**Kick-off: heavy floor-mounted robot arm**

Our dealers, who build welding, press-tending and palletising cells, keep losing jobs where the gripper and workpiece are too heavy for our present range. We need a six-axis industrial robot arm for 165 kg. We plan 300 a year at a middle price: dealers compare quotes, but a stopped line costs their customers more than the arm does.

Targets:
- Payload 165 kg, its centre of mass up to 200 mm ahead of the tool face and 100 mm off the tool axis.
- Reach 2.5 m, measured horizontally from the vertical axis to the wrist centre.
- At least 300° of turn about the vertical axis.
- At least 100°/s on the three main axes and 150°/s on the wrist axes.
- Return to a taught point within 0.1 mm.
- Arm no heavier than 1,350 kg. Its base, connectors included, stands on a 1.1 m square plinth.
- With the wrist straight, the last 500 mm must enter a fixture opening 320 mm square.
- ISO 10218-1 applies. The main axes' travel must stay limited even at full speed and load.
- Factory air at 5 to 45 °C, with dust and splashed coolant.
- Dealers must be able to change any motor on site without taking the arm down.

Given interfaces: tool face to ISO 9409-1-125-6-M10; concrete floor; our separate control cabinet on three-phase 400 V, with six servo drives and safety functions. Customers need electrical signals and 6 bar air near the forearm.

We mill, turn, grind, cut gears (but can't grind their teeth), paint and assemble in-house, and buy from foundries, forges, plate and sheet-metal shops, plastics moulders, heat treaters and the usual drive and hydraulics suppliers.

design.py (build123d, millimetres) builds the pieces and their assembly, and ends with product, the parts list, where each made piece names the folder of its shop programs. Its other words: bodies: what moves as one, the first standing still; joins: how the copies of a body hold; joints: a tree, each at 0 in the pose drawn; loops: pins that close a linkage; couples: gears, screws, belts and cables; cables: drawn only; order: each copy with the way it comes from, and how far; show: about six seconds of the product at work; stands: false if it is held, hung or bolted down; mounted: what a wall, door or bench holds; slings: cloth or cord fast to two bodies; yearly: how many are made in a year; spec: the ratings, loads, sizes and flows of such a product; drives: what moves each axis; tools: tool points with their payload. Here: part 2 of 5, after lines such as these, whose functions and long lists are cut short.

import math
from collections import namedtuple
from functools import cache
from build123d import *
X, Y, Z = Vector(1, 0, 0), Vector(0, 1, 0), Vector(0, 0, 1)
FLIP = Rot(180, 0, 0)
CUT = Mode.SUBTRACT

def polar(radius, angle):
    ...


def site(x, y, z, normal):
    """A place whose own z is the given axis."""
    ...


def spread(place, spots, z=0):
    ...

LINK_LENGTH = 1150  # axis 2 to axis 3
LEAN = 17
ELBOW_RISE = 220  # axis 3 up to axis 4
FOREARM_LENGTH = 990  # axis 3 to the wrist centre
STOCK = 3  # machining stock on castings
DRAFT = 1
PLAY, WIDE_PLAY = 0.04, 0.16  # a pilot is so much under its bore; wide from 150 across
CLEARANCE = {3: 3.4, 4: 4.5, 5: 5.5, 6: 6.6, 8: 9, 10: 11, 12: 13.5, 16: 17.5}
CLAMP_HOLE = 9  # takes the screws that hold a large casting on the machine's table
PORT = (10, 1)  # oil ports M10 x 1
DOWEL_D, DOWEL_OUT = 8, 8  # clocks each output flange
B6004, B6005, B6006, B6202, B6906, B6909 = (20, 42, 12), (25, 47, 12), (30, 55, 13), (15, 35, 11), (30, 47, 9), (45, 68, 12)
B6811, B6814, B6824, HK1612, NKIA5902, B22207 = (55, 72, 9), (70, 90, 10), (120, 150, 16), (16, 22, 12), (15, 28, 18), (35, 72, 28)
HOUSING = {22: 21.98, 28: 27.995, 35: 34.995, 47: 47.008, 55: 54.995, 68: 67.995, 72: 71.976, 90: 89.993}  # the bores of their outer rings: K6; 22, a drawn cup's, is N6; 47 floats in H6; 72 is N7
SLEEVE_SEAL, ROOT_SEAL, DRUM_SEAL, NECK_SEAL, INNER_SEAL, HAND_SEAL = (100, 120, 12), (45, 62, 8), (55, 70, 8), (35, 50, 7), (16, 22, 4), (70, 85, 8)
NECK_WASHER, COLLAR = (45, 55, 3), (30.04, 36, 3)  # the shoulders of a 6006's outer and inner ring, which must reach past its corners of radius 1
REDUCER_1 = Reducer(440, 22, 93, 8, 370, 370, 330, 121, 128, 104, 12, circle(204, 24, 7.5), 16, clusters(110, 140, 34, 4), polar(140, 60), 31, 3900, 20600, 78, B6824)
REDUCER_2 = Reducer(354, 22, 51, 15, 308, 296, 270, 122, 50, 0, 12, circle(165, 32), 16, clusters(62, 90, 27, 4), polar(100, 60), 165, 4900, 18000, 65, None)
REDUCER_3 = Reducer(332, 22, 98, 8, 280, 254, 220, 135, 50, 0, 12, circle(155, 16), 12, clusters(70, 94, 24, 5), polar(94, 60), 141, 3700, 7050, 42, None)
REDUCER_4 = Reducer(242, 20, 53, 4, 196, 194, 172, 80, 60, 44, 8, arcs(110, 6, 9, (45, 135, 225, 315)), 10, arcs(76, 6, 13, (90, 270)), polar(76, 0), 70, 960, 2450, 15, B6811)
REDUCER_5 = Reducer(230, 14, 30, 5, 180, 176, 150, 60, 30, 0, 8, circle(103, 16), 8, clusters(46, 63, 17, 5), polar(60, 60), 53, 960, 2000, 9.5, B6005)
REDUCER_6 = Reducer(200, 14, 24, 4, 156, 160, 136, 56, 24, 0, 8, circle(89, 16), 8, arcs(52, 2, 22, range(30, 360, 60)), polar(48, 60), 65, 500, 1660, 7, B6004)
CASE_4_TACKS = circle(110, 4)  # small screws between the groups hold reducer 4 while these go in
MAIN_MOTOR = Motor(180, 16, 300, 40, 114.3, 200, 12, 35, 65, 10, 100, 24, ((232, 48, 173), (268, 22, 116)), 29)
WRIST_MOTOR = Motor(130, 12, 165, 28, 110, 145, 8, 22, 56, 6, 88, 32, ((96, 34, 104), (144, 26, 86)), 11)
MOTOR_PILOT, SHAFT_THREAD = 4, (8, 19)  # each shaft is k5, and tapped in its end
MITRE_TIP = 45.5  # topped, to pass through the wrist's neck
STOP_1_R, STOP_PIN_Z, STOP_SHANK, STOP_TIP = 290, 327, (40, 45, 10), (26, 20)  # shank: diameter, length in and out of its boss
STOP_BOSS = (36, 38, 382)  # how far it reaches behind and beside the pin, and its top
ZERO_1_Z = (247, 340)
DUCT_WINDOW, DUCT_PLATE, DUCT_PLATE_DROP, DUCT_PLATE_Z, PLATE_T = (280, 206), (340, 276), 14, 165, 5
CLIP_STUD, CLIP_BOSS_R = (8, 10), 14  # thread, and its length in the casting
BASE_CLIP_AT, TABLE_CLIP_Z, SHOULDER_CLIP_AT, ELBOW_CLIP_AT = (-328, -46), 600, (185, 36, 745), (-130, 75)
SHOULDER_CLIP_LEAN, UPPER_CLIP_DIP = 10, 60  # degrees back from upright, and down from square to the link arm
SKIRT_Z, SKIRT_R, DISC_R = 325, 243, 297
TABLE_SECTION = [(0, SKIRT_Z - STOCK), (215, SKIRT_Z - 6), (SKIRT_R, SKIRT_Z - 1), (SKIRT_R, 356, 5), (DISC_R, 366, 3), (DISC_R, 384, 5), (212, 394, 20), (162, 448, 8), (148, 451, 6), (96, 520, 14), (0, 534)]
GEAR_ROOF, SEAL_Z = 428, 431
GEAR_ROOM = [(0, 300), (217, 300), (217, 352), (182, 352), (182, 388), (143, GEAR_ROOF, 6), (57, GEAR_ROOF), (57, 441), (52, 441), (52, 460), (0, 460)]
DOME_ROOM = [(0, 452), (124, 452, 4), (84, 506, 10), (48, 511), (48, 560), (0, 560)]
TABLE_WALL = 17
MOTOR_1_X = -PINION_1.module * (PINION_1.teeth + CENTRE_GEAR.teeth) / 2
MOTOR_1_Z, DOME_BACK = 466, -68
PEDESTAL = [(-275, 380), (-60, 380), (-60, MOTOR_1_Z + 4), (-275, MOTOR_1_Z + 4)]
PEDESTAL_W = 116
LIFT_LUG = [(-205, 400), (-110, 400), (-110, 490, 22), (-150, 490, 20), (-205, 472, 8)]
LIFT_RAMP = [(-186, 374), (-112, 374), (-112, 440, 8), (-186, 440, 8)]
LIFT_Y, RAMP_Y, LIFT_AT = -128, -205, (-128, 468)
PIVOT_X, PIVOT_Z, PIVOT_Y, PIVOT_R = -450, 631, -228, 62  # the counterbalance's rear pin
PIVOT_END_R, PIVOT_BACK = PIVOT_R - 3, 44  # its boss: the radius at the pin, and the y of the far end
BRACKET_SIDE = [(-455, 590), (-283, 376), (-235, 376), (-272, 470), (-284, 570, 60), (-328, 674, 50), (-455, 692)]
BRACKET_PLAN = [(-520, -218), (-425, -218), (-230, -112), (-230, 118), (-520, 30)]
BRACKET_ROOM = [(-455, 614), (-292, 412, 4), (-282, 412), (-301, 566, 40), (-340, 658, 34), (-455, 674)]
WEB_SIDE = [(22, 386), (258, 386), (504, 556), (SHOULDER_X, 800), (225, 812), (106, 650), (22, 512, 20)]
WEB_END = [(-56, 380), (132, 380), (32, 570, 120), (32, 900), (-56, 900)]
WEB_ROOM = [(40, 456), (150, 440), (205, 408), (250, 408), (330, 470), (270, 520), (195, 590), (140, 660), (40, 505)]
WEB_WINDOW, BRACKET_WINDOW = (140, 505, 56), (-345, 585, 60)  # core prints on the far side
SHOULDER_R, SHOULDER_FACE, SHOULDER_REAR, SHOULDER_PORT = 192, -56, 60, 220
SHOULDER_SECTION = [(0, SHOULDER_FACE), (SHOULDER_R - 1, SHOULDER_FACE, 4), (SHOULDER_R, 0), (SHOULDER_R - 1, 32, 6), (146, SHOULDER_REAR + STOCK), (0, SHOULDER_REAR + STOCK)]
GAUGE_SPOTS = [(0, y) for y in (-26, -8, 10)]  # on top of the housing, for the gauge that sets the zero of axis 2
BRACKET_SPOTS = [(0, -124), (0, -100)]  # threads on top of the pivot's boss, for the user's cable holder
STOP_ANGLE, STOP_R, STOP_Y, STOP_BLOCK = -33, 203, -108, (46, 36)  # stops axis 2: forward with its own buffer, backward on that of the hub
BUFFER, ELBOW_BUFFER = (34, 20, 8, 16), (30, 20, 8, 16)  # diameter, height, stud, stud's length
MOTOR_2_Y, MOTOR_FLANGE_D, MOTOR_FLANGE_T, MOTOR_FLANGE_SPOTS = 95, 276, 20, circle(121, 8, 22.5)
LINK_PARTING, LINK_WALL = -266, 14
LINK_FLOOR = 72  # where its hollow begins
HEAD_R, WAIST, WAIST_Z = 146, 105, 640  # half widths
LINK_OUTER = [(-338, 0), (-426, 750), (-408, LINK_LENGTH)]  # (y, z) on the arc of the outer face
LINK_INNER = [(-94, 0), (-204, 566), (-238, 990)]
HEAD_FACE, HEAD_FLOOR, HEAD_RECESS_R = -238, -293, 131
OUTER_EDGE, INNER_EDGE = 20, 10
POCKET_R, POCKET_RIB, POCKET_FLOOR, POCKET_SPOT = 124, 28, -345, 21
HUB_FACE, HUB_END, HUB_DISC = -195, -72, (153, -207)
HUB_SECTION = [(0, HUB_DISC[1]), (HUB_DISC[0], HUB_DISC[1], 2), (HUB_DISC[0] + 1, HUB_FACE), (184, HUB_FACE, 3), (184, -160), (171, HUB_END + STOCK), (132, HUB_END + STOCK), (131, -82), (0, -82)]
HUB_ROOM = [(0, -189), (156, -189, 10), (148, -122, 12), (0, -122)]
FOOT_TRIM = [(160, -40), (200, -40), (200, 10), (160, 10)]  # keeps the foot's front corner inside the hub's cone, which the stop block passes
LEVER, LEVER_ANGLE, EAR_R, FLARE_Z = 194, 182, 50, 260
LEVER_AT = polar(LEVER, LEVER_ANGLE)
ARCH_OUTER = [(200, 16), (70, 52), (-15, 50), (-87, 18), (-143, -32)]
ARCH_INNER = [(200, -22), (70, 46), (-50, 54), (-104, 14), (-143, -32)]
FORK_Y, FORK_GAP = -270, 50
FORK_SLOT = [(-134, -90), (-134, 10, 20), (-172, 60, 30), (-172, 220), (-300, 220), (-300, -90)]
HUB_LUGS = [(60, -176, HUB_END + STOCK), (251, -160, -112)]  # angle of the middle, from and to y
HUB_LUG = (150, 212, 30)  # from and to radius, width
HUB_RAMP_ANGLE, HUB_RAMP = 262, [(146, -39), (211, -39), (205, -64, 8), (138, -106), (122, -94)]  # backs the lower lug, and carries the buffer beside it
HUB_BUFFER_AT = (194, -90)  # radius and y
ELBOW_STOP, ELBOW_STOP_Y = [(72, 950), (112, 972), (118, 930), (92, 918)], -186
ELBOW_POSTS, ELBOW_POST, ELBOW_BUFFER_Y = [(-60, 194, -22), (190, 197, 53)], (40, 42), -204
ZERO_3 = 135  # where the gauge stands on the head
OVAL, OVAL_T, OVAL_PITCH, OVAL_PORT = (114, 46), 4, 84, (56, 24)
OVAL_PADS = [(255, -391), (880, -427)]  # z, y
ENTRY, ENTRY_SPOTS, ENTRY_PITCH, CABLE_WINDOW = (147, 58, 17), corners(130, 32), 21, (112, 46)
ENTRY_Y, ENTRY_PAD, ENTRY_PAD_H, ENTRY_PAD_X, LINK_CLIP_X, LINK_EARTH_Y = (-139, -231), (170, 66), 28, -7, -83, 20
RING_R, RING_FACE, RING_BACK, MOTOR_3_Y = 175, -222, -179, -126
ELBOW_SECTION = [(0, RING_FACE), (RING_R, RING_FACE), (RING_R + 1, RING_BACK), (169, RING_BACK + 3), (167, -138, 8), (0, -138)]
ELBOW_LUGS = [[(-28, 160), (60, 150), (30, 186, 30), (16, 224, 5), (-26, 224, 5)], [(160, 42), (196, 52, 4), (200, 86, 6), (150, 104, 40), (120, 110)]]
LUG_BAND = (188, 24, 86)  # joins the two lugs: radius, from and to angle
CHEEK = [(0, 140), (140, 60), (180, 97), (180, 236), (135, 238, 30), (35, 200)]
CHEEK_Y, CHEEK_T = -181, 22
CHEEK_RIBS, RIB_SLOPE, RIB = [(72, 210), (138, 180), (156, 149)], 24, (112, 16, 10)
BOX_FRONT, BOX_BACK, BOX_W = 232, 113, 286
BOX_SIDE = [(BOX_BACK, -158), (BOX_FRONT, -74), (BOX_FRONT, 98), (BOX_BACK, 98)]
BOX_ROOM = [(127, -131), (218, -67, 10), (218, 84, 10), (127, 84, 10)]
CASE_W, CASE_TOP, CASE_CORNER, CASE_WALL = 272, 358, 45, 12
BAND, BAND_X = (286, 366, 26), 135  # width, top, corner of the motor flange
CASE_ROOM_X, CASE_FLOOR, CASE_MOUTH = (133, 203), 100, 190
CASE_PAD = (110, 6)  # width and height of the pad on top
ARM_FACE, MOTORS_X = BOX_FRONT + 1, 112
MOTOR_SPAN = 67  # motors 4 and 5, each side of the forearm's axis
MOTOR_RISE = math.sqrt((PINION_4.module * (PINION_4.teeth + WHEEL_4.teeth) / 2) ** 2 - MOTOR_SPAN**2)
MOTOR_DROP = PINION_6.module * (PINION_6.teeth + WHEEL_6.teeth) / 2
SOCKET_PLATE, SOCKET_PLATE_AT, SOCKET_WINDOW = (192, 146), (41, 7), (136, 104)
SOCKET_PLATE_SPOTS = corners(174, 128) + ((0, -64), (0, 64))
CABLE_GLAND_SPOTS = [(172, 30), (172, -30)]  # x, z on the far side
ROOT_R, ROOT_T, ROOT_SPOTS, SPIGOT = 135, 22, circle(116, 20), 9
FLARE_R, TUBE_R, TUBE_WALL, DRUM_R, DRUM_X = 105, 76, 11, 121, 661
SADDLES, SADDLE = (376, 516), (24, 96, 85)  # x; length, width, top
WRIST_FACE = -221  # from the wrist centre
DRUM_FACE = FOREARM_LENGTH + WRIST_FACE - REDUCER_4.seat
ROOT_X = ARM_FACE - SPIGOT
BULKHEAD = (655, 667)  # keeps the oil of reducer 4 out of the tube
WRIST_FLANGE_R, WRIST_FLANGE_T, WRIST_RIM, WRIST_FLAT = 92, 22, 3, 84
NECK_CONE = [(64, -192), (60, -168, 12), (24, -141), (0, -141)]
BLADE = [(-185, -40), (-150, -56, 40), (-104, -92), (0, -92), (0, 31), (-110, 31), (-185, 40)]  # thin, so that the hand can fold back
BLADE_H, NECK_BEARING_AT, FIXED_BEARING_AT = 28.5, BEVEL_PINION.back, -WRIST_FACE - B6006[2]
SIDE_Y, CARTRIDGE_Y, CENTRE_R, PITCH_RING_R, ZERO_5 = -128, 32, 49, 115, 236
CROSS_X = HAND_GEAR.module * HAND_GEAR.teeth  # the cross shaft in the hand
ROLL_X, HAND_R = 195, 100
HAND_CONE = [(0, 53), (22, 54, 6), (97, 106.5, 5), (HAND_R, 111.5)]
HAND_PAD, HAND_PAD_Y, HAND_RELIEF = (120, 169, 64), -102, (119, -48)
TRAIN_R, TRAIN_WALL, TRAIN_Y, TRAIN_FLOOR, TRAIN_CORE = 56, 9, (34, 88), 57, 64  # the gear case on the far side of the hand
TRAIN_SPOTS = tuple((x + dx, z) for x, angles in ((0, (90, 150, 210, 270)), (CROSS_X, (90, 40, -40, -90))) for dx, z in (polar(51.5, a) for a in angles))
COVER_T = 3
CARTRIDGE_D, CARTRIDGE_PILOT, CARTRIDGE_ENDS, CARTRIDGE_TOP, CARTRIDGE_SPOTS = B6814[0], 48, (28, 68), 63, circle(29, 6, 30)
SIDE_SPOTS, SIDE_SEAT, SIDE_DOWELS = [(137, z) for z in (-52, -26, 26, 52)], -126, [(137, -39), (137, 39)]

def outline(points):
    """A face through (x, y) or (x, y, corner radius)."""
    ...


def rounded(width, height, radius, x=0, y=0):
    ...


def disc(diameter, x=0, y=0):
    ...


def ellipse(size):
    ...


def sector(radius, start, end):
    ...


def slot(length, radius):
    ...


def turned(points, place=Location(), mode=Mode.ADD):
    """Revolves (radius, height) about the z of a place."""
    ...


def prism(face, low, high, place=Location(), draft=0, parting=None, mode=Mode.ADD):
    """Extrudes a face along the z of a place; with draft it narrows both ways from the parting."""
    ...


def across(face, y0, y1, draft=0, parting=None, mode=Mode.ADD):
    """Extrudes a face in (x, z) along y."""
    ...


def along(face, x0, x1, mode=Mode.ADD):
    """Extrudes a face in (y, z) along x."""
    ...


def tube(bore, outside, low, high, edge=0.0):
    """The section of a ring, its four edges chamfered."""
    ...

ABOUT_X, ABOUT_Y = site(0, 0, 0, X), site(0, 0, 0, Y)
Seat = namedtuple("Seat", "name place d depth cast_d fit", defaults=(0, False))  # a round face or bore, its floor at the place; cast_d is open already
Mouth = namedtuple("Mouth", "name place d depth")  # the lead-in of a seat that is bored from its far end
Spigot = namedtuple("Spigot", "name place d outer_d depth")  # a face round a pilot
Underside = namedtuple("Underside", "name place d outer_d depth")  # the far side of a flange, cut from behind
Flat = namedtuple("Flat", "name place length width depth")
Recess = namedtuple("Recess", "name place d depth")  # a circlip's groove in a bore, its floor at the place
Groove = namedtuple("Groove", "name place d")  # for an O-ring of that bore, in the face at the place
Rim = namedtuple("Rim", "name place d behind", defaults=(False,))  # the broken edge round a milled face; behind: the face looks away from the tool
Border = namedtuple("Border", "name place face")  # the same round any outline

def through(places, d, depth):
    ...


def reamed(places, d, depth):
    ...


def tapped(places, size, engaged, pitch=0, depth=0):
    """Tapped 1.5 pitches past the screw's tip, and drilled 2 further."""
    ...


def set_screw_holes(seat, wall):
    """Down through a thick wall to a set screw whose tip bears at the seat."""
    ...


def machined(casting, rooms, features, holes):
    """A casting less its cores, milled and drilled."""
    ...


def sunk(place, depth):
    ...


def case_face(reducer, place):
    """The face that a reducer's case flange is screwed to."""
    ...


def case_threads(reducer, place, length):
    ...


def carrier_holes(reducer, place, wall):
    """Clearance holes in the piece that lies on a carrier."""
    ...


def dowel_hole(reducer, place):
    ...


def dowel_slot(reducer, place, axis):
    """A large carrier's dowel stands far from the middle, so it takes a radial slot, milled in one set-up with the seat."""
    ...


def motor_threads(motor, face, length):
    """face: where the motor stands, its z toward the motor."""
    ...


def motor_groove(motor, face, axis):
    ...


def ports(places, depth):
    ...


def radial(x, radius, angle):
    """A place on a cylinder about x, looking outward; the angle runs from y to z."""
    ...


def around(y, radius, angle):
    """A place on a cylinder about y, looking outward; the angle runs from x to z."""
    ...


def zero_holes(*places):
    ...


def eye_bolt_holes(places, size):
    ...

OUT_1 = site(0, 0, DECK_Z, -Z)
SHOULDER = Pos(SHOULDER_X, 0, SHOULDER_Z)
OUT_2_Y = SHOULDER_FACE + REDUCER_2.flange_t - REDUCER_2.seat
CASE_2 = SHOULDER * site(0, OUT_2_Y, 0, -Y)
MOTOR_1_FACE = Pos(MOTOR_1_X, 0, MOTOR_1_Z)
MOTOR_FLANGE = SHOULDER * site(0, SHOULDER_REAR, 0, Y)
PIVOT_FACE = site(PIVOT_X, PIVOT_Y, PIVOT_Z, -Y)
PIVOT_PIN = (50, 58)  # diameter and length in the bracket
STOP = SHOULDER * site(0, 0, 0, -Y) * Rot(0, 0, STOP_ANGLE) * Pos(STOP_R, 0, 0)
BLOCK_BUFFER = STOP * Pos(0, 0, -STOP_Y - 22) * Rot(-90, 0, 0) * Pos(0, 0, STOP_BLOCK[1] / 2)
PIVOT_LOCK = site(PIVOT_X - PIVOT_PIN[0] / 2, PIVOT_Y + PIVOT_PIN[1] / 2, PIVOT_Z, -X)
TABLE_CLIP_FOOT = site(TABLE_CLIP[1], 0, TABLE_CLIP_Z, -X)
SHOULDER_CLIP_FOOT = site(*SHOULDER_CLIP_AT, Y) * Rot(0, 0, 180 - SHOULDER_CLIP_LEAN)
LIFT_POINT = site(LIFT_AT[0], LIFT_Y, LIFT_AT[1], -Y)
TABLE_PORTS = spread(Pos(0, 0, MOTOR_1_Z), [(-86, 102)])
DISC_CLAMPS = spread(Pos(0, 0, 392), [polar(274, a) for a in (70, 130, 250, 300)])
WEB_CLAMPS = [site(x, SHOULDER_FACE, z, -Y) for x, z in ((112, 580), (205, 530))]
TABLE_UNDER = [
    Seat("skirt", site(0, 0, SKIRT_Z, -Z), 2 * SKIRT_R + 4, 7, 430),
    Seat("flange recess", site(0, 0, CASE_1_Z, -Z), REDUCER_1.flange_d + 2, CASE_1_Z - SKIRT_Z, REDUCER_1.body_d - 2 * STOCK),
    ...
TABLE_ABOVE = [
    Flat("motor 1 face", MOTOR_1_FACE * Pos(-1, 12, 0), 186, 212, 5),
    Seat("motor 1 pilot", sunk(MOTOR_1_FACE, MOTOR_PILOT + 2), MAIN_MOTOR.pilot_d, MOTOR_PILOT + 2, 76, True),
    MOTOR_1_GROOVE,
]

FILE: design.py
TABLE_FRONT = [
    Seat("flange recess", case_face(REDUCER_2, CASE_2), REDUCER_2.flange_d + 2, REDUCER_2.flange_t, REDUCER_2.body_d - 2 * STOCK),
    Seat("case pilot", sunk(CASE_2, REDUCER_2.seat + 30), REDUCER_2.body_d, 30, REDUCER_2.body_d - 2 * STOCK, True),
    Seat("motor flange pilot", MOTOR_FLANGE * Pos(0, 0, STOCK + 1) * FLIP, SHOULDER_PORT, 37, SHOULDER_PORT - 2 * STOCK, True),
]
TABLE_PIVOT = [
    Seat("pivot face", PIVOT_FACE, 2 * PIVOT_R + 4, STOCK + 1, PIVOT_PIN[0] - 2 * STOCK),
    Seat("pivot bore", sunk(PIVOT_FACE, PIVOT_PIN[1] + 4), PIVOT_PIN[0], PIVOT_PIN[1] + 4, PIVOT_PIN[0] - 2 * STOCK, True),
    Rim("pivot face's edge", PIVOT_FACE, 2 * PIVOT_END_R),
]
TABLE_BACK = [
    Seat("motor flange face", MOTOR_FLANGE, 304, STOCK + 1, SHOULDER_PORT - 2 * STOCK),
    Mouth("motor flange pilot", sunk(MOTOR_FLANGE, 10), SHOULDER_PORT, 10),
]
TABLE_CLAMPS = through(DISC_CLAMPS, CLAMP_HOLE, 36) + through(WEB_CLAMPS[:1], CLAMP_HOLE, 100) + through(WEB_CLAMPS[1:], CLAMP_HOLE, 107)
TABLE_HOLES = (
    case_threads(REDUCER_1, OUT_1, 40)
    + case_threads(REDUCER_2, CASE_2, 40)
    + motor_threads(MAIN_MOTOR, MOTOR_1_FACE, 35)
    + tapped(spread(MOTOR_FLANGE, MOTOR_FLANGE_SPOTS), 12, 40 - MOTOR_FLANGE_T)
    + tapped([BLOCK_BUFFER], *BUFFER[2:])
    + tapped([LIFT_POINT], 16, 12, 1.5)
    + tapped(spread(SHOULDER, GAUGE_SPOTS, SHOULDER_R), 5, 7)
    + ports(TABLE_PORTS, 46)
    + set_screw_holes(PIVOT_LOCK, PIVOT_R - PIVOT_PIN[0] / 2 - 2)
    + tapped([TABLE_CLIP_FOOT, SHOULDER_CLIP_FOOT], *CLIP_STUD)
    + tapped(spread(Pos(PIVOT_X, 0, PIVOT_Z), BRACKET_SPOTS, PIVOT_R), 6, 8)
    + zero_holes(site(0, SKIRT_R, ZERO_1_Z[1], Y), SHOULDER * around(SHOULDER_FACE + 12, SHOULDER_R, 90))
)


def inset(points, by):
    with BuildSketch() as sketch:
        add(outline(points))
        offset(amount=-by, kind=Kind.INTERSECTION)
    return sketch.sketch


@cache
def turntable_casting():
    with BuildPart() as bracket:
        across(outline(BRACKET_SIDE), -230, 130, DRAFT, 0)
        prism(outline(BRACKET_PLAN), 300, 800, mode=Mode.INTERSECT)
    with BuildPart() as web:
        across(outline(WEB_SIDE), -60, 140, DRAFT, 0)
        along(outline([(y + 0.5 * (y < 0), *rest) for y, *rest in WEB_END]), 0, 600, Mode.INTERSECT)
    with BuildPart() as table:
        turned(TABLE_SECTION)
        across(outline([(-300, MOTOR_1_Z), (DOME_BACK, MOTOR_1_Z), (DOME_BACK, 600), (-300, 600)]), -200, 200, mode=CUT)
        across(outline(PEDESTAL), -PEDESTAL_W, PEDESTAL_W + 8, 0.6, 0)
        across(outline(LIFT_LUG), LIFT_Y, -100)
        across(outline(LIFT_RAMP), RAMP_Y, -110, 8, -110)
        add([bracket.part, web.part])
        turned([(0, PIVOT_Y - STOCK), (PIVOT_END_R, PIVOT_Y - STOCK), (PIVOT_R + 2, 0), (PIVOT_R + 1, PIVOT_BACK, 8), (0, PIVOT_BACK)], site(PIVOT_X, 0, PIVOT_Z, Y))
        turned(SHOULDER_SECTION, SHOULDER * ABOUT_Y)
        depth, width = STOP_BLOCK[0] / 2, STOP_BLOCK[1] / 2
        prism(outline([(-depth, 2), (-14, 2), (depth, 50, 12), (depth, -STOP_Y, 4), (-depth, -STOP_Y, 4)]), -width, width, STOP * site(0, 0, 0, -Y))
        for foot in (TABLE_CLIP_FOOT, SHOULDER_CLIP_FOOT):
            turned([(0, -26), (CLIP_BOSS_R, -26), (CLIP_BOSS_R - 2, 0), (0, 0)], foot)
        rear, half, top = -STOP_1_R - STOP_BOSS[0], *STOP_BOSS[1:]
        across(outline([(rear, STOP_PIN_Z, 3), (10 - SKIRT_R, STOP_PIN_Z), (10 - SKIRT_R, top), (rear, top, 8)]), -half, half, DRAFT, 0)
    return table.part


@cache
def turntable_rooms():
    with BuildPart() as bracket:
        across(outline(BRACKET_ROOM), -210, 110)
        prism(inset(BRACKET_PLAN, TABLE_WALL), 300, 800, mode=Mode.INTERSECT)
        across(outline([(-520, 540), (-392, 540), (-392, 720), (-520, 720)]), -230, PIVOT_Y + PIVOT_PIN[1] + 2, mode=CUT)
        across(disc(2 * (PIVOT_R - TABLE_WALL), PIVOT_X, PIVOT_Z), PIVOT_Y + PIVOT_PIN[1] + 2, 24)
        across(disc(PIVOT_PIN[0] - 2 * STOCK, PIVOT_X, PIVOT_Z), PIVOT_Y - 40, -100)
        across(disc(BRACKET_WINDOW[2], *BRACKET_WINDOW[:2]), 0, 140)
    with BuildPart() as web:
        across(outline(WEB_ROOM), -60, 140)
        along(inset(WEB_END, TABLE_WALL), 0, 600, Mode.INTERSECT)
        across(disc(WEB_WINDOW[2], *WEB_WINDOW[:2]), 0, 130)
    with BuildPart() as rooms:
        turned(DOME_ROOM)
        along(outline([(-200, 440), (200, 440), (200, 600), (-200, 600)]), -200, DOME_BACK + TABLE_WALL - 2, CUT)
        turned(GEAR_ROOM)
        turned(tube(0, 76, 386, MOTOR_1_Z + 40), Pos(MOTOR_1_X, 0, 0))
        prism(rounded(100, 170, 25, -200), 400, GEAR_ROOF)
        add([bracket.part, web.part])
        body_r, port_r = REDUCER_2.body_d / 2 - STOCK, SHOULDER_PORT / 2 - STOCK
        turned([(0, -100), (body_r + 23, -100), (body_r + 23, -37), (body_r, -37), (body_r, -6), (body_r + 6, -6), (body_r + 6, 27), (port_r, 29), (port_r, 100), (0, 100)], SHOULDER * ABOUT_Y)
    return rooms.part


def make_turntable():
    return machined(turntable_casting(), turntable_rooms(), TABLE_UNDER + TABLE_ABOVE + TABLE_FRONT + TABLE_PIVOT + TABLE_BACK, TABLE_CLAMPS + TABLE_HOLES)


# ================================================================ link arm
OUT_2 = site(0, OUT_2_Y, 0, -Y) * Rot(0, 0, 90)
OUT_3_Y = RING_FACE + REDUCER_3.flange_t - REDUCER_3.seat
OUT_3 = site(0, OUT_3_Y, LINK_LENGTH, -Y) * Rot(0, 0, 270)
HEAD_WALL = OUT_3_Y - POCKET_FLOOR
OVALS = [site(0, y, z, -Y) for z, y in OVAL_PADS]
OVAL_SPOTS = [(-OVAL_PITCH / 2, 0), (OVAL_PITCH / 2, 0)]
EAR_FACE, EAR_BORE, EAR_SPOT, EAR_TIP = -329, 45, 62, 25  # the pin's head lies in a spot face
EAR = site(LEVER_AT[0], EAR_FACE, LEVER_AT[1], -Y)
ROD_PIN_LOCK = site(LEVER_AT[0], FORK_Y + FORK_GAP / 2 + 18, LEVER_AT[1], -Y) * Rot(0, 0, 240) * site(EAR_TIP / 2, 0, 0, X)
ENTRIES = [site(0, y, z, Y) for y, (z, _) in zip(ENTRY_Y, OVAL_PADS)]
LINK_EARTH = ENTRIES[0] * Pos(LINK_CLIP_X, LINK_EARTH_Y, 0)
LINK_CLIP_FEET = [entry * Rot(0, 0, -dip) * Pos(LINK_CLIP_X, 0, 0) * Rot(0, 0, 90) for entry, dip in zip(ENTRIES, (0, UPPER_CLIP_DIP))]
HEAD = Pos(0, 0, LINK_LENGTH)
BUFFERS_3 = [HEAD * Rot(0, -angle, 0) * site(r, ELBOW_BUFFER_Y, side, Z if side < 0 else -Z) for angle, r, side in ELBOW_POSTS]
HUB_BUFFER = Rot(0, -HUB_RAMP_ANGLE, 0) * site(*HUB_BUFFER_AT, HUB_RAMP[0][1], Z)
CARRIER_2_GROOVE = Groove("O-ring groove", OUT_2 * FLIP, 218)
LINK_PADS = [Flat(f"cable entry pad {k}", entry * Pos(ENTRY_PAD_X, 0, 0), ENTRY_PAD[0] + 4, ENTRY_PAD[1] + 4, STOCK + 1) for k, entry in enumerate(ENTRIES, 1)]
LINK_PADS += [Seat("foot of the upper clamp", LINK_CLIP_FEET[1], 2 * CLIP_BOSS_R + 4, STOCK + 1)]
ENTRY_PAD_FOOT = rounded(*ENTRY_PAD, 12, ENTRY_PAD_X)
LINK_PADS += [Border(f"edge of pad {k}", entry, offset(ENTRY_PAD_FOOT, -ENTRY_PAD_H * math.tan(math.radians(DRAFT)))) for k, entry in enumerate(ENTRIES, 1)]
LINK_HUB = [
    Seat("hub rim", site(0, HUB_END, 0, Y), 2 * HUB_LUG[1] + 8, STOCK + 1, REDUCER_2.carrier_d - 10),
    Seat("carrier 2 seat", OUT_2 * FLIP, REDUCER_2.carrier_d, HUB_END - OUT_2_Y, 0, True),
    CARRIER_2_GROOVE,
    dowel_slot(REDUCER_2, OUT_2, 2),
]
LINK_HEAD = [
    Seat("recess for reducer 3", site(0, HEAD_FLOOR, LINK_LENGTH, Y), 2 * HEAD_RECESS_R, HEAD_FACE - HEAD_FLOOR + 1),
    Seat("carrier 3 seat", OUT_3 * FLIP, REDUCER_3.carrier_d, HEAD_FLOOR - OUT_3_Y, 0, True),
    dowel_slot(REDUCER_3, OUT_3, 3),
]
LINK_POCKETS = [Seat("screw seats", p, POCKET_SPOT, STOCK + 1) for p in spread(OUT_3, REDUCER_3.carrier_spots, HEAD_WALL)]
LINK_EAR = [
    Seat("pin head", EAR, EAR_SPOT, 20, EAR_BORE - 2 * STOCK),
    Seat("outer ear", sunk(EAR, 36), EAR_BORE, 36, EAR_BORE - 2 * STOCK, True),
]
LINK_CLAMPS = tapped([p for oval in OVALS for p in spread(oval, OVAL_SPOTS)], 6, 10, depth=28)
LINK_HOLES = (
    tapped([p * FLIP for p in spread(OUT_2, REDUCER_2.carrier_spots)], REDUCER_2.carrier_screw, 21)
    + carrier_holes(REDUCER_3, OUT_3, HEAD_WALL)
    + reamed([sunk(EAR, FORK_Y + FORK_GAP / 2 - EAR_FACE)], EAR_TIP, 38)
    + set_screw_holes(ROD_PIN_LOCK, EAR_R - EAR_TIP / 2)
    + tapped([p for entry in ENTRIES for p in spread(entry, ENTRY_SPOTS)] + [LINK_EARTH], 5, 8)
    + tapped(LINK_CLIP_FEET, *CLIP_STUD)
    + tapped(BUFFERS_3, *ELBOW_BUFFER[2:])
    + tapped([HUB_BUFFER], *BUFFER[2:])
    + eye_bolt_holes([HEAD * around(-320, HEAD_R - 1, 105)], 16)
    + zero_holes(around(HUB_END - 12, 174, 90 - LEAN), HEAD * around(HEAD_FACE - 18, HEAD_R, ZERO_3))
)


def link_plan(wall=0, lever=True):
    """The link arm from the side: a round head, hollow flanks, and the lever's ear."""
    flank_r = ((LINK_LENGTH - WAIST_Z) ** 2 + WAIST**2 - HEAD_R**2) / (2 * (HEAD_R - WAIST))
    centre, head = Vector(flank_r + WAIST, WAIST_Z), Vector(0, LINK_LENGTH)
    neck = head + (centre - head).normalized() * (HEAD_R - wall)
    half = lambda z: centre.X - math.sqrt((flank_r + wall) ** 2 - (z - WAIST_Z) ** 2)
    with BuildSketch() as plan:
        with BuildLine():
            ThreePointArc((half(-30), -30), (half(WAIST_Z), WAIST_Z), neck)
            ThreePointArc(neck, (0, LINK_LENGTH + HEAD_R - wall), (-neck.X, neck.Y))
            end = FLARE_Z if lever else -30
            rear = ThreePointArc((-neck.X, neck.Y), (-half(WAIST_Z), WAIST_Z), (-half(end), end))
            if not lever:
                Line(rear @ 1, (half(-30), -30))
            else:
                ear = lambda angle: Vector(LEVER_AT) + Vector(polar(EAR_R - wall, angle))
                Spline(rear @ 1, ear(148), tangents=[rear % 1, polar(1, 238)])
                ThreePointArc(ear(148), ear(240), ear(340))
                Polyline(ear(340), (-100, -30), (half(-30), -30))
        make_face()
    return plan.sketch


def link_side(wall=0):
    """The link arm from the front, in (y, z): it bows outward between shoulder and elbow."""
    with BuildSketch() as side:
        with BuildLine():
            outer = Edge.make_three_point_arc(*[(y + wall, z) for y, z in LINK_OUTER])
            at = lambda z: (outer.arc_center.X - math.sqrt(outer.radius**2 - (z - outer.arc_center.Y) ** 2), z)
            ThreePointArc(at(-100), at(600), at(1320))
            Line(at(1320), (HEAD_FACE - wall, 1320))
            top, *rest = [(y - wall, z) for y, z in LINK_INNER[::-1]]
            Line((HEAD_FACE - wall, 1320), top)
            Spline(top, *rest, tangents=[(0, -1), (0.26, -1)])
            Polyline(rest[-1], (rest[-1][0], -100), at(-100))
        make_face()
    return side.sketch


def arch(points, y):
    with BuildSketch(Plane.XZ.offset(-y)) as face:
        with BuildLine():
            Spline(*points)
            Polyline(points[-1], (points[-1][0] + 10, -230), (points[0][0] + 30, -230), points[0])
        make_face()
    return face.sketch


def head_pocket():
    with BuildSketch() as pocket:
        tip = POCKET_RIB / 2 / math.sin(math.radians(60))
        add(outline([(tip, 0, 95), (tip + 150, -260), (tip + 150, 260)]))
        Circle(POCKET_R, mode=Mode.INTERSECT)
        fillet([v for v in pocket.vertices() if Vector(v).length > POCKET_R - 1 and abs(v.Y) > 1], 16)
    return pocket.sketch


def swept_back(face, place, depth, draft):
    """A pocket that widens from its floor at the place."""
    with BuildSketch() as mouth:
        add(face)
        offset(amount=depth * math.tan(math.radians(draft)))
    extrude(place * Pos(0, 0, depth) * mouth.sketch, -depth, taper=draft, mode=CUT)

@cache
def link_casting():
    with BuildPart() as link:
        loft([Plane.XZ.offset(-y) * link_plan(abs(y - LINK_PARTING) * math.tan(math.radians(1.3))) for y in (-440, LINK_PARTING, -80)], ruled=True)
        along(link_side(), -300, 300, Mode.INTERSECT)
        outer = link.faces().sort_by_distance((0, -430, WAIST_Z))[0]
        fillet([e for e in outer.edges() if e.center().Z > -28 or e.center().X < -150], OUTER_EDGE)
        fillet([e for e in link.edges() if e.center().Y > -240 and e.center().Z > 300 and e.bounding_box().size.Z > 20], INNER_EDGE)
        loft([arch(ARCH_OUTER, -372), arch(ARCH_INNER, HUB_FACE)], ruled=True, mode=CUT)
        across(outline([(-150, -90), (-150, 170), (-300, 170), (-300, -90)]), HUB_FACE, -60, mode=CUT)
        across(outline(FOOT_TRIM), HUB_FACE, -60, mode=CUT)
        across(outline(FORK_SLOT), FORK_Y - FORK_GAP / 2, FORK_Y + FORK_GAP / 2, mode=CUT)
        turned(HUB_SECTION, ABOUT_Y)
        for angle, y, end in HUB_LUGS:
            lug = Rot(0, 0, angle) * rounded(HUB_LUG[1] - HUB_LUG[0], HUB_LUG[2], 6, (HUB_LUG[0] + HUB_LUG[1]) / 2)
            across(lug, y, end, DRAFT, y)
        across(Rot(0, 0, HUB_RAMP_ANGLE) * outline(HUB_RAMP), HUB_LUGS[1][1], HUB_END + STOCK)
        across(outline([(*p, 6) for p in ELBOW_STOP]), LINK_PARTING, ELBOW_STOP_Y, DRAFT, LINK_PARTING)
        for angle, r, side in ELBOW_POSTS:
            post = Pos(0, LINK_LENGTH) * Rot(0, 0, angle) * Pos(r, side + math.copysign(ELBOW_POST[1] / 2 - 1, side))
            across(post * rounded(*ELBOW_POST, 3, 3), LINK_PARTING, ELBOW_STOP_Y, 1.2, LINK_PARTING)
            across(post * rounded(ELBOW_POST[0] + 100, ELBOW_POST[1] + 4, 5, -45), LINK_PARTING - 26, HEAD_FACE - 1, DRAFT, LINK_PARTING)
        turned([(0, HEAD_FLOOR + STOCK), (HEAD_RECESS_R - STOCK - 1, HEAD_FLOOR + STOCK, 4), (HEAD_RECESS_R - STOCK, HEAD_FACE + 1), (0, HEAD_FACE + 1)], site(0, 0, LINK_LENGTH, Y), CUT)
        for angle in (0, 120, 240):
            swept_back(head_pocket(), OUT_3 * Rot(0, 0, angle) * Pos(0, 0, HEAD_WALL + STOCK), 90, 1.5)
        for oval in OVALS:
            loft([oval * ellipse(OVAL), sunk(oval, 16) * ellipse((OVAL[0] + 6, OVAL[1] + 6))])
        for entry in ENTRIES:
            prism(ENTRY_PAD_FOOT, -ENTRY_PAD_H, STOCK, entry, DRAFT)
        prism(disc(2 * CLIP_BOSS_R), -10, STOCK, LINK_CLIP_FEET[1], DRAFT)
    return link.part


@cache
def link_rooms():
    with BuildPart() as rooms:
        across(link_plan(LINK_WALL + 2, lever=False), -440, -80)
        along(link_side(LINK_WALL), -300, 300, Mode.INTERSECT)
        across(disc(2 * (HEAD_R + 2), 0, LINK_LENGTH), -450, -70, mode=CUT)
        along(outline([(-450, -60), (-60, -60), (-60, LINK_FLOOR), (-450, LINK_FLOOR)]), -300, 300, CUT)
        fillet([e for e in rooms.edges() if e.length > 600], 14)
        turned(HUB_ROOM, ABOUT_Y)
        across(disc(EAR_BORE - 2 * STOCK, *LEVER_AT), -372, FORK_Y)
        for oval in OVALS:
            prism(ellipse(OVAL_PORT), -40, 20, oval)
            across(rounded(*CABLE_WINDOW, 6, 0, oval.position.Z), LINK_PARTING, -120)
    return rooms.part


def make_link_arm():
    return machined(link_casting(), link_rooms(), LINK_HUB + LINK_HEAD + LINK_PADS + LINK_POCKETS + LINK_EAR, LINK_CLAMPS + LINK_HOLES)


# ================================================================ elbow housing
CASE_3 = site(0, OUT_3_Y, 0, -Y)
MOTOR_3_FACE = site(0, MOTOR_3_Y, 0, Y)
ARM_SEAT = site(ARM_FACE, 0, ELBOW_RISE, X)
MOTOR_4_FACE, MOTOR_5_FACE, MOTOR_6_FACE = (site(MOTORS_X, y, ELBOW_RISE + z, -X) for y, z in ((-MOTOR_SPAN, MOTOR_RISE), (MOTOR_SPAN, MOTOR_RISE), (0, -MOTOR_DROP)))
WRIST_MOTOR_FACES = [MOTOR_4_FACE, MOTOR_5_FACE, MOTOR_6_FACE]
MOTOR_PADS = [(0, ELBOW_RISE + MOTOR_RISE + 3, BAND[0] - 4, 140), (0, ELBOW_RISE - MOTOR_DROP + 15, 136, 164)]  # y, z, width, height
MOTOR_3_PAD, WRIST_MOTOR_PAD = rounded(182, 182, 20), Sketch() + [rounded(width, height, 24, y, z) for y, z, width, height in MOTOR_PADS]
SOCKET_SEAT = site(BOX_FRONT, *SOCKET_PLATE_AT, X)
ARM_DOWEL = polar(116, 90 + 180 / len(ROOT_SPOTS))
DRUM_PORTS = spread(MOTOR_3_FACE, [(-20, -106), (-20, 106)])
CASE_PORTS = [site(170, CASE_W / 2, z, Y) for z in (116, 250)]
GLANDS = [site(x, BOX_W / 2, z, Y) for x, z in CABLE_GLAND_SPOTS]
BOX_CLAMPS = spread(SOCKET_SEAT, [(-78, 0), (78, 0)])
ELBOW_CLIP_FOOT = site(ELBOW_CLIP_AT[0], ELBOW_SECTION[-1][1], ELBOW_CLIP_AT[1], Y)
MOTOR_3_GROOVE, ROOT_GROOVE = motor_groove(MAIN_MOTOR, MOTOR_3_FACE, 3), Groove("O-ring groove", ARM_SEAT, 202)
WRIST_MOTOR_GROOVES = [motor_groove(WRIST_MOTOR, face, k) for k, face in enumerate(WRIST_MOTOR_FACES, 4)]
ELBOW_RING = [
    Seat("flange recess", case_face(REDUCER_3, CASE_3), REDUCER_3.flange_d + 2, REDUCER_3.flange_t, REDUCER_3.body_d - 2 * STOCK),
    Seat("case pilot", sunk(CASE_3, REDUCER_3.length + 2), REDUCER_3.body_d, REDUCER_3.length - REDUCER_3.seat + 2, REDUCER_3.body_d - 2 * STOCK, True),
    Seat("motor 3 pilot", MOTOR_3_FACE * Pos(0, 0, STOCK + 1) * FLIP, MAIN_MOTOR.pilot_d, 38, 70, True),
]
ELBOW_MOTOR_3 = [
    Flat("motor 3 face", MOTOR_3_FACE, 184, 184, STOCK + 1),
    Mouth("motor 3 pilot", sunk(MOTOR_3_FACE, 10), MAIN_MOTOR.pilot_d, 10),
    MOTOR_3_GROOVE,
    Border("pad's edge", MOTOR_3_FACE, MOTOR_3_PAD),
]
ELBOW_FRONT = [
    Seat("forearm face", ARM_SEAT, 2 * ROOT_R + 4, STOCK + 1, CASE_MOUTH - 2 * STOCK),
    Seat("forearm pilot", sunk(ARM_SEAT, SPIGOT + 2), CASE_MOUTH, SPIGOT + 2, CASE_MOUTH - 2 * STOCK, True),
    ROOT_GROOVE,
    Rim("forearm face's edge", ARM_SEAT, 2 * ROOT_R),
]
ELBOW_REAR = [Flat(f"motor face {k + 1}", site(MOTORS_X, y, z, -X), width + 2, height + 2, STOCK + 1) for k, (y, z, width, height) in enumerate(MOTOR_PADS)] + [
    Seat(f"motor {k + 4} pilot", sunk(face, MOTOR_PILOT + 2), WRIST_MOTOR.pilot_d, MOTOR_PILOT + 2, WRIST_MOTOR.pilot_d - 2 * STOCK, True) for k, face in enumerate(WRIST_MOTOR_FACES)
] + [*WRIST_MOTOR_GROOVES, Border("pad's edge", site(MOTORS_X, 0, 0, -X) * Rot(0, 0, 180), WRIST_MOTOR_PAD)]
ELBOW_CLAMPS = ports(DRUM_PORTS, 38) + through(BOX_CLAMPS, CLAMP_HOLE, 20) + through([sunk(p, BOX_FRONT - BOX_BACK) * FLIP for p in BOX_CLAMPS], CLAMP_HOLE, 20)
ELBOW_HOLES = (
    case_threads(REDUCER_3, CASE_3, 40)
    + motor_threads(MAIN_MOTOR, MOTOR_3_FACE, 35)
    + tapped(spread(ARM_SEAT, ROOT_SPOTS), 12, 40 - ROOT_T)
    + reamed(spread(ARM_SEAT, [ARM_DOWEL]), DOWEL_D, 12)
    + [hole for face in WRIST_MOTOR_FACES for hole in motor_threads(WRIST_MOTOR, face, 20)]
    + tapped(spread(SOCKET_SEAT, SOCKET_PLATE_SPOTS), 6, 16 - PLATE_T)
    + tapped(CASE_PORTS, PORT[0], CASE_WALL + 1, PORT[1])
    + tapped([ELBOW_CLIP_FOOT], *CLIP_STUD)
    + tapped(GLANDS, 20, 14, 1.5)
    + eye_bolt_holes([Pos((BOX_BACK + BAND_X) / 2, 0, BAND[1] + 7)], 12)
    + zero_holes(around(RING_BACK - 11, RING_R + 1, ZERO_3 + LEAN))
)


@cache
def elbow_casting():
    with BuildPart() as housing:
        turned(ELBOW_SECTION, ABOUT_Y)
        prism(MOTOR_3_PAD, -14, STOCK, MOTOR_3_FACE)
        for port in DRUM_PORTS:
            turned([(0, -14), (16, -14), (14, 0), (0, 0)], port)
        for lug in ELBOW_LUGS:
            across(outline(lug), RING_FACE + 0.5, RING_BACK, DRAFT, RING_BACK)
        across(sector(*LUG_BAND), RING_FACE + 1, RING_BACK, DRAFT, RING_BACK)
        across(outline(CHEEK), CHEEK_Y, CHEEK_Y + CHEEK_T, DRAFT, CHEEK_Y)
        across(outline([(BOX_BACK, 97), (BOX_FRONT, 97), (BOX_FRONT, 234), (BOX_BACK, 234)]), CHEEK_Y, -130)
        for x, z in CHEEK_RIBS:
            across(Pos(x, z) * Rot(0, 0, RIB_SLOPE) * rounded(*RIB[:2], 3), CHEEK_Y - RIB[2], CHEEK_Y, 5, CHEEK_Y)
        across(outline(BOX_SIDE), -BOX_W / 2, BOX_W / 2)
        along(outline([(-CASE_W / 2, 90), (CASE_W / 2, 90), (CASE_W / 2, CASE_TOP, CASE_CORNER), (-CASE_W / 2, CASE_TOP, CASE_CORNER)]), BOX_BACK, BOX_FRONT)
        along(outline([(-BAND[0] / 2, 90), (BAND[0] / 2, 90), (BAND[0] / 2, BAND[1], BAND[2]), (-BAND[0] / 2, BAND[1], BAND[2])]), BOX_BACK, BAND_X)
        along(rounded(CASE_PAD[0] + 40, 24, 9, 0, BAND[1] - 5), BOX_BACK, BAND_X)
        for y in (-CASE_PAD[0] / 2, CASE_PAD[0] / 2):
            along(rounded(14, 2 * CASE_PAD[1], 4, y, CASE_TOP), BAND_X, BOX_FRONT - 6)
        turned(tube(0, 2 * ROOT_R, -4, STOCK), ARM_SEAT)
        along(WRIST_MOTOR_PAD, MOTORS_X - STOCK, BOX_BACK + 2)
    return housing.part


@cache
def elbow_rooms():
    with BuildPart() as rooms:
        body_r = REDUCER_3.body_d / 2 - STOCK
        turned([(0, -260), (body_r + 26, -260), (body_r + 26, -203), (body_r, -203), (body_r, -160), (35, -158), (35, -100), (0, -100)], ABOUT_Y)
        half, top = CASE_W / 2 - CASE_WALL, CASE_TOP - CASE_WALL
        along(outline([(-half, CASE_FLOOR, 10), (half, CASE_FLOOR, 10), (half, top, CASE_CORNER - CASE_WALL), (-half, top, CASE_CORNER - CASE_WALL)]), *CASE_ROOM_X)
        along(rounded(70, 76, 12, -132, 180), CASE_ROOM_X[0] + 2, CASE_ROOM_X[1] - 2)
        turned(tube(0, CASE_MOUTH - 2 * STOCK, -40, 30), ARM_SEAT)
        turned([(0, -6), (12, -6), (15, 0), (0, 0)], site(CASE_ROOM_X[0], 0, ELBOW_RISE, X))  # for the inner shaft's end screw
        for face in WRIST_MOTOR_FACES:
            turned(tube(0, WRIST_MOTOR.pilot_d - 2 * STOCK, -30, 30), face)
        across(outline(BOX_ROOM), 16 - BOX_W / 2, BOX_W / 2 - 14)
        prism(rounded(*SOCKET_WINDOW, 10), -24, 30, SOCKET_SEAT)
    return rooms.part


def make_elbow_housing():
    return machined(elbow_casting(), elbow_rooms(), ELBOW_RING + ELBOW_MOTOR_3 + ELBOW_FRONT + ELBOW_REAR, ELBOW_CLAMPS + ELBOW_HOLES)


# ================================================================ forearm
CASE_4 = site(FOREARM_LENGTH + WRIST_FACE, 0, 0, X)
ROOT = site(ROOT_X, 0, 0, -X)
ROOT_FRONT = site(ARM_FACE + ROOT_T, 0, 0, X)
FOREARM_PORTS = [radial(BULKHEAD[1] + 14, DRUM_R, angle) for angle in (60, 270)]
ROOT_CORE = ROOT_SEAL[1] - 10
FOREARM_ROOT = [
    Seat("root face", ROOT, 2 * ROOT_R + 8, STOCK + 3, ROOT_CORE),
    Spigot("root pilot", sunk(ROOT, SPIGOT), CASE_MOUTH - WIDE_PLAY, 2 * ROOT_R + 8, SPIGOT),
    Seat("bearing seat", sunk(ROOT, B6909[2]), HOUSING[B6909[1]], B6909[2], ROOT_CORE, True),
    Seat("seal bore", sunk(ROOT, B6909[2] + ROOT_SEAL[2] + 1), ROOT_SEAL[1], ROOT_SEAL[2] + 1, ROOT_CORE, True),
    Underside("screw seats", ROOT_FRONT * FLIP, 2 * FLARE_R, 2 * ROOT_R + 8, 8),
    Rim("flange's rear edge", sunk(ROOT, SPIGOT), 2 * ROOT_R),
    Rim("flange's front edge", ROOT_FRONT * FLIP, 2 * ROOT_R, True),
]
FOREARM_DRUM = [
    Rim("drum's edge", case_face(REDUCER_4, CASE_4), 2 * DRUM_R),
    Seat("drum face", case_face(REDUCER_4, CASE_4), 2 * DRUM_R + 4, STOCK + 3, REDUCER_4.body_d - 2 * STOCK),
    Seat("case pilot", sunk(CASE_4, REDUCER_4.length + 2), REDUCER_4.body_d, REDUCER_4.length - REDUCER_4.seat + 2, REDUCER_4.body_d - 2 * STOCK, True),
    Seat("seal bore", site(BULKHEAD[1] - DRUM_SEAL[2] - 1, 0, 0, X), DRUM_SEAL[1], DRUM_SEAL[2] + 1, DRUM_SEAL[1] - 10, True),
]
FOREARM_HOLES = (
    through([p * FLIP for p in spread(site(ARM_FACE, 0, 0, X), ROOT_SPOTS)], CLEARANCE[12], ROOT_T + 1)
    + reamed([site(ARM_FACE, 0, 0, X) * Pos(*ARM_DOWEL) * FLIP], DOWEL_D, 12)
    + case_threads(REDUCER_4, CASE_4, 35)
    + tapped(spread(case_face(REDUCER_4, CASE_4), CASE_4_TACKS), 5, 30 - REDUCER_4.flange_t)
)
FOREARM_JIG = ports(FOREARM_PORTS, 32) + zero_holes(radial(DRUM_FACE - 26, DRUM_R, 0))


@cache
def forearm_casting():
    front = ARM_FACE + ROOT_T
    with BuildPart() as forearm:
        turned(
            [(0, ROOT_X - STOCK), (98, ROOT_X - STOCK), (100, ARM_FACE - STOCK), (ROOT_R, ARM_FACE - STOCK), (ROOT_R, front + 2), (FLARE_R, front + 7), (103, front + 16), (TUBE_R, front + 62, 110)]
            + [(TUBE_R, DRUM_X - 34, 40), (96, DRUM_X - 2, 10), (DRUM_R, DRUM_X + 3, 10), (DRUM_R, DRUM_FACE + STOCK), (0, DRUM_FACE + STOCK)],
            ABOUT_X,
        )
        for x in SADDLES:
            prism(rounded(SADDLE[0] + 6, SADDLE[1] + 6, 8, x), 0, SADDLE[2], draft=2)
    return forearm.part


@cache
def forearm_rooms():
    bore_r, pilot_r, front = TUBE_R - TUBE_WALL, REDUCER_4.body_d / 2 - STOCK, ARM_FACE + ROOT_T
    with BuildPart() as rooms:
        turned(
            [(0, ROOT_X - 50), (ROOT_CORE / 2, ROOT_X - 50), (ROOT_CORE / 2, ROOT_X + 24), (88, ROOT_X + 24, 8), (88, front + 14, 10), (bore_r, front + 56, 100)]
            + [(bore_r, DRUM_X - 28, 30), (80, BULKHEAD[0], 5), (DRUM_SEAL[1] / 2 - 5, BULKHEAD[0]), (DRUM_SEAL[1] / 2 - 5, BULKHEAD[1]), (87, BULKHEAD[1], 5)]
            + [(pilot_r, DRUM_X + 18, 10), (pilot_r, DRUM_FACE + 60), (0, DRUM_FACE + 60)],
            ABOUT_X,
        )
    return rooms.part


def make_forearm():
    return machined(forearm_casting(), forearm_rooms(), FOREARM_ROOT + FOREARM_DRUM, FOREARM_HOLES + FOREARM_JIG)


# ================================================================ wrist body
OUT_4 = site(WRIST_FACE, 0, 0, X)
CASE_5 = site(0, SIDE_Y, 0, -Y)
CARTRIDGE_1, CARTRIDGE_2 = (site(x, 0, 0, Y) for x in (0, CROSS_X))
CASE_5_Y = SIDE_Y + REDUCER_5.seat
CARRIER_4_GROOVE = Groove("O-ring groove", OUT_4 * FLIP, 100)
NECK_CORE, NECK_WASHER_AT = B6906[1] - 9, FIXED_BEARING_AT - NECK_WASHER[2]
NECK_SEAL_AT = NECK_WASHER_AT - NECK_SEAL[2] - 1
WRIST_PORTS = [site(0, -52, z, Y) for z in (76, -76)]  # in the back of the ring; axes 5 and 6 share one oil
WRIST_REAR = [
    Seat("flange rim", sunk(OUT_4, WRIST_RIM) * FLIP, 2 * WRIST_FLANGE_R + 8, STOCK + 3, NECK_CORE),
    Seat("carrier 4 seat", OUT_4 * FLIP, REDUCER_4.carrier_d, WRIST_RIM, NECK_CORE, True),
    CARRIER_4_GROOVE,
    Underside("screw seats", OUT_4 * Pos(0, 0, WRIST_FLANGE_T) * FLIP, 2 * NECK_CONE[0][0], 2 * WRIST_FLANGE_R + 8, 8),
    Rim("flange's rear edge", sunk(OUT_4, WRIST_RIM) * FLIP, 2 * WRIST_FLANGE_R),
    Rim("flange's front edge", OUT_4 * Pos(0, 0, WRIST_FLANGE_T) * FLIP, 2 * WRIST_FLANGE_R, True),
]
NECK_BORES = [
    Seat("fixed bearing's seat", site(-NECK_WASHER_AT, 0, 0, -X), HOUSING[B6006[1]], -WRIST_FACE - NECK_WASHER_AT, NECK_CORE, True),
    Seat("seal bore", site(-NECK_SEAL_AT, 0, 0, -X), NECK_SEAL[1], NECK_WASHER_AT - NECK_SEAL_AT, NECK_CORE, True),
    Seat("pinion passage", site(-14, 0, 0, -X), MITRE_TIP + 1, NECK_SEAL_AT - 14, NECK_CORE),
    Seat("floating bearings' bore", site(2 - NECK_BEARING_AT, 0, 0, -X), HOUSING[B6906[1]], NECK_SEAL_AT - NECK_BEARING_AT + 2, MITRE_TIP + 1, True),
]
WRIST_RING = [
    Seat("ring face", case_face(REDUCER_5, CASE_5), 2 * PITCH_RING_R + 4, STOCK + 3, REDUCER_5.body_d - 2 * STOCK),
    Seat("case pilot", sunk(CASE_5, REDUCER_5.length + 2), REDUCER_5.body_d, REDUCER_5.length - REDUCER_5.seat + 2, REDUCER_5.body_d - 2 * STOCK, True),
    Rim("ring's edge", case_face(REDUCER_5, CASE_5), 2 * PITCH_RING_R),
]
WRIST_CARTRIDGE = [
    Seat("cartridge face", CARTRIDGE_1 * Pos(0, 0, CARTRIDGE_Y), 2 * CENTRE_R + 4, STOCK + 3, CARTRIDGE_PILOT - 2 * STOCK),
    Seat("cartridge pilot", CARTRIDGE_1 * Pos(0, 0, 10), CARTRIDGE_PILOT, CARTRIDGE_Y - 10, CARTRIDGE_PILOT - 2 * STOCK, True),
]
WRIST_HOLES = (
    carrier_holes(REDUCER_4, OUT_4, WRIST_FLANGE_T)
    + dowel_hole(REDUCER_4, OUT_4)
    + case_threads(REDUCER_5, CASE_5, 30)
    + tapped(spread(CARTRIDGE_1, CARTRIDGE_SPOTS, CARTRIDGE_Y), 5, 9)
)
WRIST_JIG = ports([sunk(port, -1) for port in WRIST_PORTS], 15) + zero_holes(radial(WRIST_FACE + 16, WRIST_FLANGE_R, 0), around(CASE_5_Y + 12, PITCH_RING_R, ZERO_5))


@cache
def wrist_casting():
    rear, front = WRIST_FACE - WRIST_RIM, WRIST_FACE + WRIST_FLANGE_T
    with BuildPart() as body:
        turned([(0, rear - STOCK), (WRIST_FLANGE_R, rear - STOCK), (WRIST_FLANGE_R, front + 2), *NECK_CONE], ABOUT_X)
        along(outline([(-WRIST_FLAT, 0), (1 - WRIST_FLAT, 50), (-100, 50), (-100, -50), (1 - WRIST_FLAT, -50)]), WRIST_FACE + 4, front + 10, CUT)
        prism(outline(BLADE), -BLADE_H, BLADE_H, draft=DRAFT, parting=0)
        turned([(0, CASE_5_Y - STOCK), (PITCH_RING_R, CASE_5_Y - STOCK), (PITCH_RING_R, -67, 4), (100, -55, 8), (58, -50, 10), (CENTRE_R, -38, 10), (CENTRE_R, CARTRIDGE_Y + STOCK), (0, CARTRIDGE_Y + STOCK)], ABOUT_Y)
    return body.part


@cache
def wrist_rooms():
    pilot_r = REDUCER_5.body_d / 2 - STOCK
    with BuildPart() as rooms:
        turned([(0, -140), (pilot_r, -140), (pilot_r, -65), (48, -61, 6), (43, -48), (43, -2, 10), (24, 17), (18, 17), (18, 70), (0, 70)], ABOUT_Y)
        turned(tube(0, 32, WRIST_FACE - 50, -10), ABOUT_X)
    return rooms.part


def make_wrist_body():
    return machined(wrist_casting(), wrist_rooms(), WRIST_REAR + NECK_BORES + WRIST_RING + WRIST_CARTRIDGE, WRIST_HOLES + WRIST_JIG)


# ================================================================ hand: the axis 6 housing and its side plate
CASE_6 = site(ROLL_X, 0, 0, X)
CASE_6_X = ROLL_X - REDUCER_6.seat
TRAIN_FACE = site(0, TRAIN_Y[1], 0, Y)
SIDE_JOINT = site(0, HAND_PAD_Y, 0, -Y)
HAND_SEAL_Y, HAND_BEARING_Y = TRAIN_Y[0] + 4, TRAIN_FLOOR - B6814[2]
TRUNNION_HOLE = HAND_SEAL[1] - 9
TRAIN_PORT = site(CROSS_X / 2, (TRAIN_FLOOR + TRAIN_Y[1]) / 2, -TRAIN_R, -Z)
HAND_PORTS = [radial(125, HAND_R, angle) for angle in (65, 270)]
HAND_FRONT = [
    Seat("front face", case_face(REDUCER_6, CASE_6), 2 * HAND_R + 40, STOCK + 3, REDUCER_6.body_d - 2 * STOCK),
    Seat("case pilot", sunk(CASE_6, REDUCER_6.length + 1), REDUCER_6.body_d, REDUCER_6.length - REDUCER_6.seat + 1, REDUCER_6.body_d - 2 * STOCK, True),
]
HAND_SIDE = [Flat("side plate pad", SIDE_JOINT * Pos(140, 0, 0), 80, 140, STOCK + 2)]
HAND_GROOVE = Recess("snap ring groove", CARTRIDGE_1 * Pos(0, 0, TRAIN_FLOOR), 92.5, 2.65)
HAND_TRAIN = [
    Seat("cover face, rear", TRAIN_FACE, 2 * TRAIN_R + 3, 14, 90),
    Seat("cover face, front", TRAIN_FACE * Pos(CROSS_X, 0, 0), 2 * TRAIN_R + 3, 14, 90),
    Flat("cover face", TRAIN_FACE * Pos(CROSS_X / 2, 0, 0), CROSS_X, 2 * TRAIN_R + 3, 14),
    Seat("bearing seat", CARTRIDGE_1 * Pos(0, 0, HAND_BEARING_Y), HOUSING[B6814[1]], TRAIN_CORE - HAND_BEARING_Y, TRUNNION_HOLE, True),
    HAND_GROOVE,
    Seat("seal bore", CARTRIDGE_1 * Pos(0, 0, HAND_SEAL_Y), HAND_SEAL[1], HAND_BEARING_Y - HAND_SEAL_Y, TRUNNION_HOLE, True),
    Seat("cartridge face", CARTRIDGE_2 * Pos(0, 0, TRAIN_FLOOR), CARTRIDGE_D + 1, TRAIN_CORE - TRAIN_FLOOR, CARTRIDGE_PILOT - 2 * STOCK),
    Seat("cartridge pilot", CARTRIDGE_2 * Pos(0, 0, 10), CARTRIDGE_PILOT, TRAIN_FLOOR - 10, CARTRIDGE_PILOT - 2 * STOCK, True),
]
HAND_HOLES = (
    case_threads(REDUCER_6, CASE_6, 25)
    + tapped(spread(SIDE_JOINT, SIDE_SPOTS), 12, 16)
    + reamed(spread(SIDE_JOINT, SIDE_DOWELS), DOWEL_D, 12)
    + tapped(spread(TRAIN_FACE, TRAIN_SPOTS), 4, 10 - COVER_T)
    + tapped(spread(CARTRIDGE_2, CARTRIDGE_SPOTS, TRAIN_FLOOR), 5, 10)
)
HAND_JIG = tapped([TRAIN_PORT], PORT[0], TRAIN_WALL + 1, PORT[1]) + ports(HAND_PORTS, 32) + zero_holes(radial(CASE_6_X - 26, HAND_R, 270))

@cache
def hand_casting():
    with BuildPart() as train:
        across(slot(CROSS_X, TRAIN_R), 20, 100)
        along(outline([(TRAIN_Y[0], 0), (TRAIN_Y[0] + 1, -60), (TRAIN_Y[1] + 2, -60), (TRAIN_Y[1] + 3, 0), (TRAIN_Y[1] + 2, 60), (TRAIN_Y[0] + 1, 60)]), -100, 200, Mode.INTERSECT)
    with BuildPart() as hand:
        turned([*HAND_CONE, (HAND_R, CASE_6_X + STOCK), (0, CASE_6_X + STOCK)], ABOUT_X)
        x0, x1, half = HAND_PAD
        prism(rounded(x1 - x0 + 14, 46, 5, (x0 + x1) / 2 - 7, HAND_PAD_Y - STOCK + 23), -half, half, draft=DRAFT, parting=0)
        turned([(0, -120), (HAND_RELIEF[0], -120), (HAND_RELIEF[0], HAND_RELIEF[1] - 3, 5), (0, HAND_RELIEF[1] + 8)], ABOUT_Y, CUT)
        add(train.part)
        turned([(0, 0), (26, 4), (33, 16), (33, TRAIN_Y[0] + 4), (0, TRAIN_Y[0] + 4)], CARTRIDGE_2)
    return hand.part


@cache
def hand_rooms():
    pilot_r, floor = REDUCER_6.body_d / 2 - STOCK, ROLL_X - REDUCER_6.length - 2
    with BuildPart() as rooms:
        turned([(0, 61), (18, 62, 5), (pilot_r - 3, 102, 14), (pilot_r - 3, floor + 5), (0, floor + 5)], ABOUT_X)
        across(outline([(0, -100), (200, -100), (200, 100), (0, 100)]), -35, HAND_SEAL_Y, mode=Mode.INTERSECT)
        turned(tube(0, 70, 17, TRAIN_FLOOR), CARTRIDGE_2, CUT)
        turned([(0, 90), (25, 90), (25, floor), (pilot_r, floor), (pilot_r, CASE_6_X + 50), (0, CASE_6_X + 50)], ABOUT_X)
        turned(tube(0, CARTRIDGE_PILOT - 2 * STOCK, 0, TRAIN_CORE + 2), CARTRIDGE_2)
        turned(tube(0, TRUNNION_HOLE, 10, TRAIN_CORE + 2), CARTRIDGE_1)
        across(slot(CROSS_X, TRAIN_R - TRAIN_WALL), TRAIN_CORE, 130)
    return rooms.part


def make_hand_housing():
    return machined(hand_casting(), hand_rooms(), HAND_FRONT + HAND_SIDE + HAND_TRAIN, HAND_HOLES + HAND_JIG)


OUT_5 = CASE_5 * Rot(0, 0, 60)
SIDE_RIM = SIDE_Y + 3
SIDE_PARTING = SIDE_RIM + STOCK
